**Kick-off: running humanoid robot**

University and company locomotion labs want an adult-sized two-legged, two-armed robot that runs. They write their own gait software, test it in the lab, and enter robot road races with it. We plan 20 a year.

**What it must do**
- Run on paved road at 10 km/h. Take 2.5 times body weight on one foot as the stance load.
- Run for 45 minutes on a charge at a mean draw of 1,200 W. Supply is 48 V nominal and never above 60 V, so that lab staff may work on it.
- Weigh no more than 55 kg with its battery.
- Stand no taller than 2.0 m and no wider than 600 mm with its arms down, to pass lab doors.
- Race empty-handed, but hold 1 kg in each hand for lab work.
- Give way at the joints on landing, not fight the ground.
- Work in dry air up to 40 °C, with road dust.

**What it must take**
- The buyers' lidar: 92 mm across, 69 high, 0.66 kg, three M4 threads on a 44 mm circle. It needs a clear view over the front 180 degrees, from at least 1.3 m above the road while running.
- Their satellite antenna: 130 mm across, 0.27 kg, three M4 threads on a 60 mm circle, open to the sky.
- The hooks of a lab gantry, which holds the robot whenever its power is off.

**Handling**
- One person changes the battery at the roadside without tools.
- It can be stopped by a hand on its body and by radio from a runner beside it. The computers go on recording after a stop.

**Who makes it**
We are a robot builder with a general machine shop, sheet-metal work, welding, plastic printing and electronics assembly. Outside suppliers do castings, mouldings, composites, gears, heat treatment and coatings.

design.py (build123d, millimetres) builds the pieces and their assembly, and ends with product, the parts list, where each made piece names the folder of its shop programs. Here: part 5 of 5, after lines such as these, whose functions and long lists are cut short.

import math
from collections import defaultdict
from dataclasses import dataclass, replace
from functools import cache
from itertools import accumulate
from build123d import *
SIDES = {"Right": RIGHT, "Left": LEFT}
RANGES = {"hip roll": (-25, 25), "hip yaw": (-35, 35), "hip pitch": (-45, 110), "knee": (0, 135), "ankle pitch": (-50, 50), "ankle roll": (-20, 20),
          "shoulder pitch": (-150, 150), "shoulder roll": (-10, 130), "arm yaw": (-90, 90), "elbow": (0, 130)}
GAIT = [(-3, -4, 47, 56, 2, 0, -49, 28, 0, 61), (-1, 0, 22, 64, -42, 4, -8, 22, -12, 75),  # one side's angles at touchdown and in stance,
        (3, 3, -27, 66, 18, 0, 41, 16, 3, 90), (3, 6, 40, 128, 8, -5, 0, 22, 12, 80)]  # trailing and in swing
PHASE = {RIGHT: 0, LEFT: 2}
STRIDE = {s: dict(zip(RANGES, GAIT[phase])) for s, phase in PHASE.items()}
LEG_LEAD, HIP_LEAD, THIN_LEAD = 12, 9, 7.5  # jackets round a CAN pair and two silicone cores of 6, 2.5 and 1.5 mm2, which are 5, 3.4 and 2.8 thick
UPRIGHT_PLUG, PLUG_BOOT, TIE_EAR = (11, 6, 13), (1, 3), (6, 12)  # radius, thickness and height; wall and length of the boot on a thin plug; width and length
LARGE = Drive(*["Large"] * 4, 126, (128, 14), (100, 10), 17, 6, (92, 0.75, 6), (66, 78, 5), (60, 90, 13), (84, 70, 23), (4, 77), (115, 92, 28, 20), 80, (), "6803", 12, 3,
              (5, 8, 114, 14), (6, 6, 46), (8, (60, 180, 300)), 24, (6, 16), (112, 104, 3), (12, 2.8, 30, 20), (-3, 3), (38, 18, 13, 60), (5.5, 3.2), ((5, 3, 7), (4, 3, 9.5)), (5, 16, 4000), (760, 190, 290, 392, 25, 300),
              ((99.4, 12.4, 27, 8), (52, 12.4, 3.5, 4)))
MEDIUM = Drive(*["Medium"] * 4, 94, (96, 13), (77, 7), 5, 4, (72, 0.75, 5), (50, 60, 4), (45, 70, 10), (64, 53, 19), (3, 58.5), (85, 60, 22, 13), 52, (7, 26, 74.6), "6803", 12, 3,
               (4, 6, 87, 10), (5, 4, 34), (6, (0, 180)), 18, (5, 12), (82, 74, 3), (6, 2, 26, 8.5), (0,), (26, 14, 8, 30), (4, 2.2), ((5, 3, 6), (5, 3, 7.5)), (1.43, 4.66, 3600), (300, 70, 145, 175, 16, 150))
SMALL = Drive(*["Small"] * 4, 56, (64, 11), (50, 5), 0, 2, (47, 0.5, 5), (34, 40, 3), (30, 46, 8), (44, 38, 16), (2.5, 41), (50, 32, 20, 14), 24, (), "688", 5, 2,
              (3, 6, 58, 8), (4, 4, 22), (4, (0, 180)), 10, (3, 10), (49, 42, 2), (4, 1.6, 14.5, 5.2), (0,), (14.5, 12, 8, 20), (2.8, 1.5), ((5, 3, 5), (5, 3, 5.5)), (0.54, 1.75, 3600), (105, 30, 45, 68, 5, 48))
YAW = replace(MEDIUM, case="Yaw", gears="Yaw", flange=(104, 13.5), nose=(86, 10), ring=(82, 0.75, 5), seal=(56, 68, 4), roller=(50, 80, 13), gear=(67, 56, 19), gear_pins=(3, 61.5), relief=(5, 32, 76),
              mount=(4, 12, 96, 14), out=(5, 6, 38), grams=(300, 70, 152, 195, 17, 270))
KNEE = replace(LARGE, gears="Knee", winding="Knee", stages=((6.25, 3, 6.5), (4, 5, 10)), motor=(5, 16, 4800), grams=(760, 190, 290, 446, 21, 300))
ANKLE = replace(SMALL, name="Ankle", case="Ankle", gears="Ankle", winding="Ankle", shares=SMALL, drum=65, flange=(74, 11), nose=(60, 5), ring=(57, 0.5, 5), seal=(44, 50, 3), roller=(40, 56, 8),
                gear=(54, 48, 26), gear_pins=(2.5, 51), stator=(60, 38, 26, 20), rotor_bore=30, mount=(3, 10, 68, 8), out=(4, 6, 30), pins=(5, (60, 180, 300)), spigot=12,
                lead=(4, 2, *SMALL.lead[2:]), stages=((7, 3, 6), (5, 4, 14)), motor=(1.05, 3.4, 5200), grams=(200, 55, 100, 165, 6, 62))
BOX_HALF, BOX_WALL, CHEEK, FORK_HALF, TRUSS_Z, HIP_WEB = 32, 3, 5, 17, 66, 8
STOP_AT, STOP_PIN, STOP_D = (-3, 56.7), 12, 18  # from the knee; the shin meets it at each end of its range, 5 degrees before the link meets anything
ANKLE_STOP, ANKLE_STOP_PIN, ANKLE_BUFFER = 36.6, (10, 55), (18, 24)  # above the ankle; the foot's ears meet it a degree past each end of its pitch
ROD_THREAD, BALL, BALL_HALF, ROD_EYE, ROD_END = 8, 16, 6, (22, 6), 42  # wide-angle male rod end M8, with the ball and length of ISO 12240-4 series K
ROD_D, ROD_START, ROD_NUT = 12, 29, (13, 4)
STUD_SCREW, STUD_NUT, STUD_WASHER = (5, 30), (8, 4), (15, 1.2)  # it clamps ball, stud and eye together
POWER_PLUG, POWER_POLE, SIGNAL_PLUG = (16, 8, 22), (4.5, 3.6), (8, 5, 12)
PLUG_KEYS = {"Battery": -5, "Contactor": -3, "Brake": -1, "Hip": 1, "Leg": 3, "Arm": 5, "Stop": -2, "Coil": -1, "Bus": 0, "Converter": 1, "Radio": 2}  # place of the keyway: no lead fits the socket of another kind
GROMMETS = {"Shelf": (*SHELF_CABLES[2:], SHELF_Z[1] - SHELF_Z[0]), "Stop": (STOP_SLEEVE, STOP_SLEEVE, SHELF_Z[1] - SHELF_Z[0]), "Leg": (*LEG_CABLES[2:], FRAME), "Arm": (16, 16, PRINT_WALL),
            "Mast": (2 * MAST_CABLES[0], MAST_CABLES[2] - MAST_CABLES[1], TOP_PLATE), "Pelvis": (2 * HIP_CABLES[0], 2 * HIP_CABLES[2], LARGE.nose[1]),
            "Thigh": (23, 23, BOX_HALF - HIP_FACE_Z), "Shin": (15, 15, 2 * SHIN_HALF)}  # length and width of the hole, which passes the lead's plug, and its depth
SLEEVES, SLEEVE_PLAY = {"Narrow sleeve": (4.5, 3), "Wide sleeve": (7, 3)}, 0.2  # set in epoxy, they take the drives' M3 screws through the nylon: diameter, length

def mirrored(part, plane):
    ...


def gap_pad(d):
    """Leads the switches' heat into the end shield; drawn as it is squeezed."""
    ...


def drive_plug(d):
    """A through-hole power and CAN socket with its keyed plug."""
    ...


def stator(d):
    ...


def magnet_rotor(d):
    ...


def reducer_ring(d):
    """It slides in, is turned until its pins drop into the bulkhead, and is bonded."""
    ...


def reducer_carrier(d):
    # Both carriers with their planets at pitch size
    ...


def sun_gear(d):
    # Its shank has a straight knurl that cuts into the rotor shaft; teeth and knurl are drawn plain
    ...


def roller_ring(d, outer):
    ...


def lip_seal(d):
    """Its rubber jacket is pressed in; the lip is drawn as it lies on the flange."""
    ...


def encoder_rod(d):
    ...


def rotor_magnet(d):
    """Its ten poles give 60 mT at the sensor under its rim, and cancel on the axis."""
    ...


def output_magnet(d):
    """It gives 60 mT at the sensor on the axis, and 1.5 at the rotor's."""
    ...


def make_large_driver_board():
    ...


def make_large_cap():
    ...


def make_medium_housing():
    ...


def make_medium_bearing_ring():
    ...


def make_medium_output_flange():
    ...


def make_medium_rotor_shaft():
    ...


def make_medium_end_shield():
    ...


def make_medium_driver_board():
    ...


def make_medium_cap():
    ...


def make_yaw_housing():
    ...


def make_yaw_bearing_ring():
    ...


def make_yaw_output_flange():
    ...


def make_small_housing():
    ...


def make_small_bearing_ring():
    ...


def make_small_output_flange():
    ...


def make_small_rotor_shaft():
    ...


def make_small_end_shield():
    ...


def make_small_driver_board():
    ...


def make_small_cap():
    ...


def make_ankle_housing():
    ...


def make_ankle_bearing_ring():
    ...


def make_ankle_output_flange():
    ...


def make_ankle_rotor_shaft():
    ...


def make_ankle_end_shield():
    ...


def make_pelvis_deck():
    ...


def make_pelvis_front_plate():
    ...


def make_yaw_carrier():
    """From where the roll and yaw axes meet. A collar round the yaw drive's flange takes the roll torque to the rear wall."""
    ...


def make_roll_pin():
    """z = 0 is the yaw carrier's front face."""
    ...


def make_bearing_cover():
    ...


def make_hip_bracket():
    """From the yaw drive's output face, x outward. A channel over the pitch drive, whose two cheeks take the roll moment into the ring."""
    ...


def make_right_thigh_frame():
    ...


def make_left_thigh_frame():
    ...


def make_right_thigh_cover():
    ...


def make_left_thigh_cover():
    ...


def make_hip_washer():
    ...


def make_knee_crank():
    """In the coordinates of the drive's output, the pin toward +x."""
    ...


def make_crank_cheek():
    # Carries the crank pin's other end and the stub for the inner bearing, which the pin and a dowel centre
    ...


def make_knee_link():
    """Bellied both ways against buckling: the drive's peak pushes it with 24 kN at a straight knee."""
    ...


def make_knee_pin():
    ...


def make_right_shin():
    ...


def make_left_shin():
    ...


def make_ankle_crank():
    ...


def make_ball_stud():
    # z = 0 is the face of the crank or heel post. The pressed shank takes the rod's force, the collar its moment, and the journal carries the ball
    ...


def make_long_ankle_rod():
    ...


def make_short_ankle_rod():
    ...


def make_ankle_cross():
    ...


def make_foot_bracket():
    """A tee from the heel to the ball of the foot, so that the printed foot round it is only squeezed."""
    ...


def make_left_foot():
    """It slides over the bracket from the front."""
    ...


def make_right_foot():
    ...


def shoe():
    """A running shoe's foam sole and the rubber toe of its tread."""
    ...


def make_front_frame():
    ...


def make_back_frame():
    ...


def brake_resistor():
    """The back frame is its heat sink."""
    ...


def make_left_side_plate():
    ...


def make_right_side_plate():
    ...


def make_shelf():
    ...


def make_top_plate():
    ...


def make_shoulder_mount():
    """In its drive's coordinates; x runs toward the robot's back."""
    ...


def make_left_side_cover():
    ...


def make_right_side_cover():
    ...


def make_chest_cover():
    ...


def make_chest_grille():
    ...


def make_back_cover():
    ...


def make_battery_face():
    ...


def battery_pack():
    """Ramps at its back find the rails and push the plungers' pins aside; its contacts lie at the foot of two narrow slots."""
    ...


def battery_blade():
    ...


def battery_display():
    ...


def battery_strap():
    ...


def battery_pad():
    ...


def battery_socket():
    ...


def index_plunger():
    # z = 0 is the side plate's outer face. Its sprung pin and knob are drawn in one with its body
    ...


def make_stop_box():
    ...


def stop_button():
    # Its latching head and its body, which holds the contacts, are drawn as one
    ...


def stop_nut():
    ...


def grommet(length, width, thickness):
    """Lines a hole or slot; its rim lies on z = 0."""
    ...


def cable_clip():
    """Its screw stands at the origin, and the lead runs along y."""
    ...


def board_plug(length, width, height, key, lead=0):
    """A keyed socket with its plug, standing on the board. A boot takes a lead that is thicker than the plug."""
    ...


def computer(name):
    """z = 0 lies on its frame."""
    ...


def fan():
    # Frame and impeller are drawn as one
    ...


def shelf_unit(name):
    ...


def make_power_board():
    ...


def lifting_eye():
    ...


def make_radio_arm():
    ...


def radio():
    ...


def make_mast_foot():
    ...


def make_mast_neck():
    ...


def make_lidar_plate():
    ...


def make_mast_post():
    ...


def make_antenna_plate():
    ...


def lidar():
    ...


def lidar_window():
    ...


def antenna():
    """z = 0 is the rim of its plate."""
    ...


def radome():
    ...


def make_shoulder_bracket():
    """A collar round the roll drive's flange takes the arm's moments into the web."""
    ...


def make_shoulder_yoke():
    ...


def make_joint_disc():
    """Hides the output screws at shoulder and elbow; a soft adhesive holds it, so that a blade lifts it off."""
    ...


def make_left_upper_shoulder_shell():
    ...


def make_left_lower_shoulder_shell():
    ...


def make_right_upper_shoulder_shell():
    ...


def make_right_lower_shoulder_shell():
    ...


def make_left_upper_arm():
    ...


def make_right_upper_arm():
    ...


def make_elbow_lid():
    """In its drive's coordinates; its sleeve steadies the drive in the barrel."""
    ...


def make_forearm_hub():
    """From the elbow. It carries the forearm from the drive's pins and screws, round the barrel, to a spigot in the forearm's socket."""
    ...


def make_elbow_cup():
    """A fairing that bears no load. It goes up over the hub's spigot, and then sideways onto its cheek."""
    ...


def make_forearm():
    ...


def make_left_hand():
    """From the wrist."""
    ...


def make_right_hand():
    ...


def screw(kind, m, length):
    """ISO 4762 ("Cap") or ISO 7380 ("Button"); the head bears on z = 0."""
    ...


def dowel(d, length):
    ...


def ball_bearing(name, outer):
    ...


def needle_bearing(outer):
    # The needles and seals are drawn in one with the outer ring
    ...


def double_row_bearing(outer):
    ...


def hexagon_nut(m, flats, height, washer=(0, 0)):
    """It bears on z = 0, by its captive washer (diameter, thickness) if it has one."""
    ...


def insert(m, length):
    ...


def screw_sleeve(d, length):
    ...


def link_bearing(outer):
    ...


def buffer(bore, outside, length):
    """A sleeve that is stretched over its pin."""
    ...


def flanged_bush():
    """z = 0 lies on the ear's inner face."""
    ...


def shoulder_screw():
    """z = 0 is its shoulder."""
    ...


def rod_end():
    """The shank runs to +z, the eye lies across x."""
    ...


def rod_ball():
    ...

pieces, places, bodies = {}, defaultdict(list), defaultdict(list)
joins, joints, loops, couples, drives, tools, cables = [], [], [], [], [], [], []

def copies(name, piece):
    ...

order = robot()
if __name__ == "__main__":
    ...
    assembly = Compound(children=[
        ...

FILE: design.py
        *copies("Large rotor encoder magnet", rotor_magnet(LARGE)),  # Large rotor encoder magnet
        *copies("Large output encoder magnet", output_magnet(LARGE)),  # Large output encoder magnet
        *copies("Large driver board", make_large_driver_board()),  # Large driver board
        *copies("Large plug", drive_plug(LARGE)),  # Large plug
        *copies("Large cap", make_large_cap()),  # Large cap
        *copies("Gap pad", gap_pad(LARGE)),  # Gap pad
        *copies("Yaw carrier", make_yaw_carrier()),  # Yaw carrier
        *copies("Roll pin", make_roll_pin()),  # Roll pin
        *copies("Yaw housing", make_yaw_housing()),  # Yaw housing
        *copies("Medium stator", stator(MEDIUM)),  # Medium stator
        *copies("Medium rotor shaft", make_medium_rotor_shaft()),  # Medium rotor shaft
        *copies("Medium magnet rotor", magnet_rotor(MEDIUM)),  # Medium magnet rotor
        *copies("Medium end shield", make_medium_end_shield()),  # Medium end shield
        *copies("Yaw reducer ring", reducer_ring(YAW)),  # Yaw reducer ring
        *copies("Yaw reducer carrier", reducer_carrier(YAW)),  # Yaw reducer carrier
        *copies("Yaw sun gear", sun_gear(YAW)),  # Yaw sun gear
        *copies("Yaw output flange", make_yaw_output_flange()),  # Yaw output flange
        *copies("Yaw roller bearing outer ring", roller_ring(YAW, True)),  # Yaw roller bearing outer ring
        *copies("Yaw roller bearing inner ring", roller_ring(YAW, False)),  # Yaw roller bearing inner ring
        *copies("Yaw bearing ring", make_yaw_bearing_ring()),  # Yaw bearing ring
        *copies("Yaw lip seal", lip_seal(YAW)),  # Yaw lip seal
        *copies("Medium encoder rod", encoder_rod(MEDIUM)),  # Medium encoder rod
        *copies("Medium rotor encoder magnet", rotor_magnet(MEDIUM)),  # Medium rotor encoder magnet
        *copies("Medium output encoder magnet", output_magnet(MEDIUM)),  # Medium output encoder magnet
        *copies("Medium driver board", make_medium_driver_board()),  # Medium driver board
        *copies("Medium plug", drive_plug(MEDIUM)),  # Medium plug
        *copies("Medium cap", make_medium_cap()),  # Medium cap
        *copies("Pelvis front plate", make_pelvis_front_plate()),  # Pelvis front plate
        *copies("Bearing cover", make_bearing_cover()),  # Bearing cover
        *copies("Pelvis deck", make_pelvis_deck()),  # Pelvis deck
        *copies("Hip bracket", make_hip_bracket()),  # Hip bracket
        *copies("Right thigh frame", make_right_thigh_frame()),  # Right thigh frame
        *copies("Right thigh cover", make_right_thigh_cover()),  # Right thigh cover
        *copies("Knee crank", make_knee_crank()),  # Knee crank
        *copies("Crank cheek", make_crank_cheek()),  # Crank cheek
        *copies("Knee link", make_knee_link()),  # Knee link
        *copies("Link bearing outer ring", link_bearing(True)),  # Link bearing outer ring
        *copies("Link bearing inner ring", link_bearing(False)),  # Link bearing inner ring
        *copies("Right shin", make_right_shin()),  # Right shin
        *copies("Foot bracket", make_foot_bracket()),  # Foot bracket
        *copies("Ankle cross", make_ankle_cross()),  # Ankle cross
        *copies("Right foot", make_right_foot()),  # Right foot
        *copies("Right shoe sole", mirrored(shoe()[0], Plane.YZ)),  # Right shoe sole
        *copies("Right shoe toe", mirrored(shoe()[1], Plane.YZ)),  # Right shoe toe
        *copies("Insert M5", insert(5, 6)),  # Insert M5
        *copies("Flanged bush", flanged_bush()),  # Flanged bush
        *copies("Shoulder screw", shoulder_screw()),  # Shoulder screw
        *copies("Shin grommet", grommet(*GROMMETS["Shin"])),  # Shin grommet
        *copies("Cable clip", cable_clip()),  # Cable clip
        *copies("Ankle stop", buffer(ANKLE_STOP_PIN[0], *ANKLE_BUFFER)),  # Ankle stop
        *copies("Small housing", make_small_housing()),  # Small housing
        *copies("Ankle housing", make_ankle_housing()),  # Ankle housing
        *copies("Ankle bearing ring", make_ankle_bearing_ring()),  # Ankle bearing ring
        *copies("Ankle output flange", make_ankle_output_flange()),  # Ankle output flange
        *copies("Ankle rotor shaft", make_ankle_rotor_shaft()),  # Ankle rotor shaft
        *copies("Ankle end shield", make_ankle_end_shield()),  # Ankle end shield
        *copies("Ankle roller bearing outer ring", roller_ring(ANKLE, True)),  # Ankle roller bearing outer ring
        *copies("Ankle roller bearing inner ring", roller_ring(ANKLE, False)),  # Ankle roller bearing inner ring
        *copies("Ankle lip seal", lip_seal(ANKLE)),  # Ankle lip seal
        *copies("Ankle encoder rod", encoder_rod(ANKLE)),  # Ankle encoder rod
        *copies("Ankle stator", stator(ANKLE)),  # Ankle stator
        *copies("Small rotor shaft", make_small_rotor_shaft()),  # Small rotor shaft
        *copies("Ankle magnet rotor", magnet_rotor(ANKLE)),  # Ankle magnet rotor
        *copies("Small end shield", make_small_end_shield()),  # Small end shield
        *copies("Ankle reducer ring", reducer_ring(ANKLE)),  # Ankle reducer ring
        *copies("Ankle reducer carrier", reducer_carrier(ANKLE)),  # Ankle reducer carrier
        *copies("Ankle sun gear", sun_gear(ANKLE)),  # Ankle sun gear
        *copies("Small output flange", make_small_output_flange()),  # Small output flange
        *copies("Small roller bearing outer ring", roller_ring(SMALL, True)),  # Small roller bearing outer ring
        *copies("Small roller bearing inner ring", roller_ring(SMALL, False)),  # Small roller bearing inner ring
        *copies("Small bearing ring", make_small_bearing_ring()),  # Small bearing ring
        *copies("Small lip seal", lip_seal(SMALL)),  # Small lip seal
        *copies("Small encoder rod", encoder_rod(SMALL)),  # Small encoder rod
        *copies("Small rotor encoder magnet", rotor_magnet(SMALL)),  # Small rotor encoder magnet
        *copies("Small output encoder magnet", output_magnet(SMALL)),  # Small output encoder magnet
        *copies("Small driver board", make_small_driver_board()),  # Small driver board
        *copies("Small plug", drive_plug(SMALL)),  # Small plug
        *copies("Upright plug", board_plug(SMALL.plug[1], *UPRIGHT_PLUG[1:], 0, THIN_LEAD)),  # Upright plug
        *copies("Small cap", make_small_cap()),  # Small cap
        *copies("Ankle crank", make_ankle_crank()),  # Ankle crank
        *copies("Long ankle rod", make_long_ankle_rod()),  # Long ankle rod
        *copies("Rod end", rod_end()),  # Rod end
        *copies("Rod end ball", rod_ball()),  # Rod end ball
        *copies("Ball stud", make_ball_stud()),  # Ball stud
        *copies("Washer nut M5", hexagon_nut(STUD_SCREW[0], *STUD_NUT, STUD_WASHER)),  # Washer nut M5
        *copies("Thin nut M8", hexagon_nut(ROD_THREAD, *ROD_NUT)),  # Thin nut M8
        *copies("Short ankle rod", make_short_ankle_rod()),  # Short ankle rod
        *copies("Knee pin", make_knee_pin()),  # Knee pin
        *copies("Thigh grommet", grommet(*GROMMETS["Thigh"])),  # Thigh grommet
        *copies("Knee stator", stator(KNEE)),  # Knee stator
        *copies("Knee magnet rotor", magnet_rotor(KNEE)),  # Knee magnet rotor
        *copies("Knee reducer ring", reducer_ring(KNEE)),  # Knee reducer ring
        *copies("Knee reducer carrier", reducer_carrier(KNEE)),  # Knee reducer carrier
        *copies("Knee sun gear", sun_gear(KNEE)),  # Knee sun gear
        *copies("Fused plug", drive_plug(KNEE)),  # Fused plug
        *copies("Knee stop", buffer(STOP_PIN, STOP_D, 2 * FORK_HALF)),  # Knee stop
        *copies("Hip washer", make_hip_washer()),  # Hip washer
        *copies("Left thigh frame", make_left_thigh_frame()),  # Left thigh frame
        *copies("Left thigh cover", make_left_thigh_cover()),  # Left thigh cover
        *copies("Left shin", make_left_shin()),  # Left shin
        *copies("Left foot", make_left_foot()),  # Left foot
        *copies("Left shoe sole", shoe()[0]),  # Left shoe sole
        *copies("Left shoe toe", shoe()[1]),  # Left shoe toe
        *copies("Right side plate", make_right_side_plate()),  # Right side plate
        *copies("Stop box", make_stop_box()),  # Stop box
        *copies("Insert M3", insert(3, 4)),  # Insert M3
        *copies("Stop button", stop_button()),  # Stop button
        *copies("Stop nut", stop_nut()),  # Stop nut
        *copies("Left side plate", make_left_side_plate()),  # Left side plate

        *copies("Power board", make_power_board()),  # Power board
        *copies("Battery plug", board_plug(*POWER_PLUG, PLUG_KEYS["Battery"])),  # Battery plug
        *copies("Contactor plug", board_plug(*POWER_PLUG, PLUG_KEYS["Contactor"])),  # Contactor plug
        *copies("Brake plug", board_plug(*POWER_PLUG, PLUG_KEYS["Brake"])),  # Brake plug
        *copies("Hip plug", board_plug(*POWER_PLUG, PLUG_KEYS["Hip"], HIP_LEAD)),  # Hip plug
        *copies("Leg plug", board_plug(*POWER_PLUG, PLUG_KEYS["Leg"], LEG_LEAD)),  # Leg plug
        *copies("Arm plug", board_plug(*POWER_PLUG, PLUG_KEYS["Arm"])),  # Arm plug
        *copies("Stop plug", board_plug(*SIGNAL_PLUG, PLUG_KEYS["Stop"])),  # Stop plug
        *copies("Coil plug", board_plug(*SIGNAL_PLUG, PLUG_KEYS["Coil"])),  # Coil plug
        *copies("Bus plug", board_plug(*SIGNAL_PLUG, PLUG_KEYS["Bus"])),  # Bus plug
        *copies("Converter plug", board_plug(*SIGNAL_PLUG, PLUG_KEYS["Converter"])),  # Converter plug
        *copies("Radio plug", board_plug(*SIGNAL_PLUG, PLUG_KEYS["Radio"])),  # Radio plug
        *copies("Shelf", make_shelf()),  # Shelf
        *copies("Shelf grommet", grommet(*GROMMETS["Shelf"])),  # Shelf grommet
        *copies("Stop grommet", grommet(*GROMMETS["Stop"])),  # Stop grommet
        *copies("Contactor", shelf_unit("Contactor")),  # Contactor
        *copies("Inertial unit", shelf_unit("Inertial unit")),  # Inertial unit
        *copies("Converter", shelf_unit("Converter")),  # Converter
        *copies("Front frame", make_front_frame()),  # Front frame
        *copies("Motion computer", computer("Motion computer")),  # Motion computer
        *copies("Back frame", make_back_frame()),  # Back frame
        *copies("Navigation computer", computer("Navigation computer")),  # Navigation computer
        *copies("Fan", fan()),  # Fan
        *copies("Battery socket", battery_socket()),  # Battery socket
        *copies("Socket blade", battery_blade()),  # Socket blade
        *copies("Socket pad", battery_pad()),  # Socket pad
        *copies("Brake resistor", brake_resistor()),  # Brake resistor
        *copies("Leg grommet", grommet(*GROMMETS["Leg"])),  # Leg grommet
        *copies("Medium housing", make_medium_housing()),  # Medium housing
        *copies("Medium reducer ring", reducer_ring(MEDIUM)),  # Medium reducer ring
        *copies("Medium reducer carrier", reducer_carrier(MEDIUM)),  # Medium reducer carrier
        *copies("Medium sun gear", sun_gear(MEDIUM)),  # Medium sun gear
        *copies("Medium output flange", make_medium_output_flange()),  # Medium output flange
        *copies("Medium roller bearing outer ring", roller_ring(MEDIUM, True)),  # Medium roller bearing outer ring
        *copies("Medium roller bearing inner ring", roller_ring(MEDIUM, False)),  # Medium roller bearing inner ring
        *copies("Medium bearing ring", make_medium_bearing_ring()),  # Medium bearing ring
        *copies("Medium lip seal", lip_seal(MEDIUM)),  # Medium lip seal
        *copies("Shoulder mount", make_shoulder_mount()),  # Shoulder mount
        *copies("Antenna plate", make_antenna_plate()),  # Antenna plate
        *copies("Antenna", antenna()),  # Antenna
        *copies("Antenna radome", radome()),  # Antenna radome
        *copies("Lidar plate", make_lidar_plate()),  # Lidar plate
        *copies("Mast post", make_mast_post()),  # Mast post
        *copies("Lidar", lidar()),  # Lidar
        *copies("Lidar window", lidar_window()),  # Lidar window
        *copies("Mast neck", make_mast_neck()),  # Mast neck
        *copies("Mast foot", make_mast_foot()),  # Mast foot
        *copies("Top plate", make_top_plate()),  # Top plate
        *copies("Mast grommet", grommet(*GROMMETS["Mast"])),  # Mast grommet
        *copies("Lifting eye", lifting_eye()),  # Lifting eye
        *copies("Right side cover", make_right_side_cover()),  # Right side cover
        *copies("Arm grommet", grommet(*GROMMETS["Arm"])),  # Arm grommet
        *copies("Left side cover", make_left_side_cover()),  # Left side cover
        *copies("Chest cover", make_chest_cover()),  # Chest cover
        *copies("Chest grille", make_chest_grille()),  # Chest grille
        *copies("Back cover", make_back_cover()),  # Back cover
        *copies("Radio arm", make_radio_arm()),  # Radio arm
        *copies("Radio", radio()),  # Radio
        *copies("Battery pack", battery_pack()),  # Battery pack
        *copies("Battery display", battery_display()),  # Battery display
        *copies("Battery face", make_battery_face()),  # Battery face
        *copies("Battery strap", battery_strap()),  # Battery strap
        *copies("Index plunger", index_plunger()),  # Index plunger
        *copies("Right hand", make_right_hand()),  # Right hand
        *copies("Elbow cup", make_elbow_cup()),  # Elbow cup
        *copies("Forearm hub", make_forearm_hub()),  # Forearm hub
        *copies("Forearm", make_forearm()),  # Forearm
        *copies("Shoulder bracket", make_shoulder_bracket()),  # Shoulder bracket
        *copies("Shoulder yoke", make_shoulder_yoke()),  # Shoulder yoke
        *copies("Right upper arm", make_right_upper_arm()),  # Right upper arm
        *copies("Narrow sleeve", screw_sleeve(*SLEEVES["Narrow sleeve"])),  # Narrow sleeve
        *copies("Small stator", stator(SMALL)),  # Small stator
        *copies("Small magnet rotor", magnet_rotor(SMALL)),  # Small magnet rotor
        *copies("Small reducer ring", reducer_ring(SMALL)),  # Small reducer ring
        *copies("Small reducer carrier", reducer_carrier(SMALL)),  # Small reducer carrier
        *copies("Small sun gear", sun_gear(SMALL)),  # Small sun gear
        *copies("Elbow lid", make_elbow_lid()),  # Elbow lid
        *copies("Wide sleeve", screw_sleeve(*SLEEVES["Wide sleeve"])),  # Wide sleeve
        *copies("Joint disc", make_joint_disc()),  # Joint disc
        *copies("Right upper shoulder shell", make_right_upper_shoulder_shell()),  # Right upper shoulder shell
        *copies("Right lower shoulder shell", make_right_lower_shoulder_shell()),  # Right lower shoulder shell
        *copies("Left hand", make_left_hand()),  # Left hand
        *copies("Left upper arm", make_left_upper_arm()),  # Left upper arm
        *copies("Left upper shoulder shell", make_left_upper_shoulder_shell()),  # Left upper shoulder shell
        *copies("Left lower shoulder shell", make_left_lower_shoulder_shell()),  # Left lower shoulder shell
        *copies("Bearing 688 inner ring", ball_bearing("688", False)),  # Bearing 688 inner ring
        *copies("Bearing 688 outer ring", ball_bearing("688", True)),  # Bearing 688 outer ring
        *copies("Bearing 3003 inner ring", double_row_bearing(False)),  # Bearing 3003 inner ring
        *copies("Bearing 3003 outer ring", double_row_bearing(True)),  # Bearing 3003 outer ring
        *copies("Bearing 6803 inner ring", ball_bearing("6803", False)),  # Bearing 6803 inner ring
        *copies("Bearing 6803 outer ring", ball_bearing("6803", True)),  # Bearing 6803 outer ring
        *copies("Bearing NA4903 inner ring", needle_bearing(False)),  # Bearing NA4903 inner ring
        *copies("Bearing NA4903 outer ring", needle_bearing(True)),  # Bearing NA4903 outer ring
        *copies("Button screw M3x6", screw("Button", 3, 6)),  # Button screw M3x6
        *copies("Button screw M3x8", screw("Button", 3, 8)),  # Button screw M3x8
        *copies("Button screw M3x10", screw("Button", 3, 10)),  # Button screw M3x10
        *copies("Button screw M3x12", screw("Button", 3, 12)),  # Button screw M3x12
        *copies("Button screw M4x6", screw("Button", 4, 6)),  # Button screw M4x6
        *copies("Button screw M4x8", screw("Button", 4, 8)),  # Button screw M4x8
        *copies("Button screw M4x10", screw("Button", 4, 10)),  # Button screw M4x10
        *copies("Button screw M4x12", screw("Button", 4, 12)),  # Button screw M4x12
        *copies("Button screw M4x14", screw("Button", 4, 14)),  # Button screw M4x14
        *copies("Button screw M4x16", screw("Button", 4, 16)),  # Button screw M4x16
        *copies("Button screw M4x20", screw("Button", 4, 20)),  # Button screw M4x20
        *copies("Button screw M5x30", screw("Button", 5, 30)),  # Button screw M5x30
        *copies("Cap screw M2x12", screw("Cap", 2, 12)),  # Cap screw M2x12
        *copies("Cap screw M3x8", screw("Cap", 3, 8)),  # Cap screw M3x8
        *copies("Cap screw M3x10", screw("Cap", 3, 10)),  # Cap screw M3x10
        *copies("Cap screw M3x12", screw("Cap", 3, 12)),  # Cap screw M3x12
        *copies("Cap screw M4x10", screw("Cap", 4, 10)),  # Cap screw M4x10
        *copies("Cap screw M4x12", screw("Cap", 4, 12)),  # Cap screw M4x12
        *copies("Cap screw M4x14", screw("Cap", 4, 14)),  # Cap screw M4x14
        *copies("Cap screw M4x16", screw("Cap", 4, 16)),  # Cap screw M4x16
        *copies("Cap screw M5x10", screw("Cap", 5, 10)),  # Cap screw M5x10
        *copies("Cap screw M5x12", screw("Cap", 5, 12)),  # Cap screw M5x12
        *copies("Cap screw M5x14", screw("Cap", 5, 14)),  # Cap screw M5x14
        *copies("Cap screw M5x16", screw("Cap", 5, 16)),  # Cap screw M5x16
        *copies("Cap screw M5x22", screw("Cap", 5, 22)),  # Cap screw M5x22
        *copies("Cap screw M5x30", screw("Cap", 5, 30)),  # Cap screw M5x30
        *copies("Cap screw M6x16", screw("Cap", 6, 16)),  # Cap screw M6x16
        *copies("Cap screw M6x20", screw("Cap", 6, 20)),  # Cap screw M6x20
        *copies("Cap screw M6x30", screw("Cap", 6, 30)),  # Cap screw M6x30
        *copies("Cap screw M6x40", screw("Cap", 6, 40)),  # Cap screw M6x40
        *copies("Dowel 4x12", dowel(4, 12)),  # Dowel 4x12
        *copies("Dowel 5x12", dowel(5, 12)),  # Dowel 5x12
        *copies("Dowel 8x20", dowel(8, 20)),  # Dowel 8x20
        *copies("Dowel 10x55", dowel(10, 55)),  # Dowel 10x55
        *copies("Dowel 12x26", dowel(12, 26)),  # Dowel 12x26
        *copies("Dowel 12x30", dowel(12, 30)),  # Dowel 12x30
        *copies("Dowel 12x60", dowel(12, 60)),  # Dowel 12x60
    ])

    def gait(beat):
        return {f"{side.lower()} {axis}": angle - STRIDE[s][axis] for side, s in SIDES.items() for axis, angle in zip(RANGES, GAIT[(PHASE[s] + beat) % len(GAIT)])}

    product = {
        "name": "Running humanoid robot", "yearly": 20, "balances": True,
        "pieces": pieces, "bodies": dict(bodies), "joins": joins, "joints": joints, "loops": loops, "couples": couples, "drives": drives, "tools": tools,
        # Rails: 48 V battery, from the pack by its socket and the 80 A main fuse on the power board, 25 A running and 150 A for a tenth of a second in a stride.
        #   48 V motor bus, from the battery rail by the contactor, which closes half a second after the precharge resistors; six fused branches, each with a CAN pair.
        #   Braking current goes back into the pack; over 56.5 V the power board's chopper puts 38 A into the brake resistor (brake plug). All on the bus bears 100 V, and its suppressors clamp at 94.
        #   12 V 12 A, from the converter on the battery rail's 5 A fuse: it stays on when the drives are stopped. 3.3 V 0.3 A on each driver board.
        # Motors: each has its own driver board, reached by its phase and thermistor leads; rotor and output encoder sit on that board. No brakes.
        #   Phase current, rated and peak: hip roll and pitch 44 and 140 A, knee 52 and 168, hip yaw and shoulder pitch 11 and 37, ankles 12 and 39, the other small drives 4.2 and 14.
        #   Hip branch (30 A fuse): hip roll, hip yaw. Leg branch (60 A): hip pitch, knee, and behind the knee's fused plug (20 A) lower and upper ankle. Arm branch (20 A): shoulder pitch and roll, arm yaw, elbow.
        # Stop: the button (stop plug) and the radio's contact (radio plug) lie in series with the contactor's coil (coil plug), and switch the precharge by a transistor.
        # Motion computer: 12 V lead, CAN lead to the bus plug, inertial unit's lead, fan's lead. Navigation computer: 12 V lead, Ethernet to the motion computer, lidar's lead, antenna's lead.
        "cables": cables, "order": order,
        "show": [{"move": gait(beat), "seconds": 0.7} for beat in range(1, 9)],
        "spec": {"grams": 55000, "volts": 48, "watts": 1200, "run_hours": 0.75},
    }
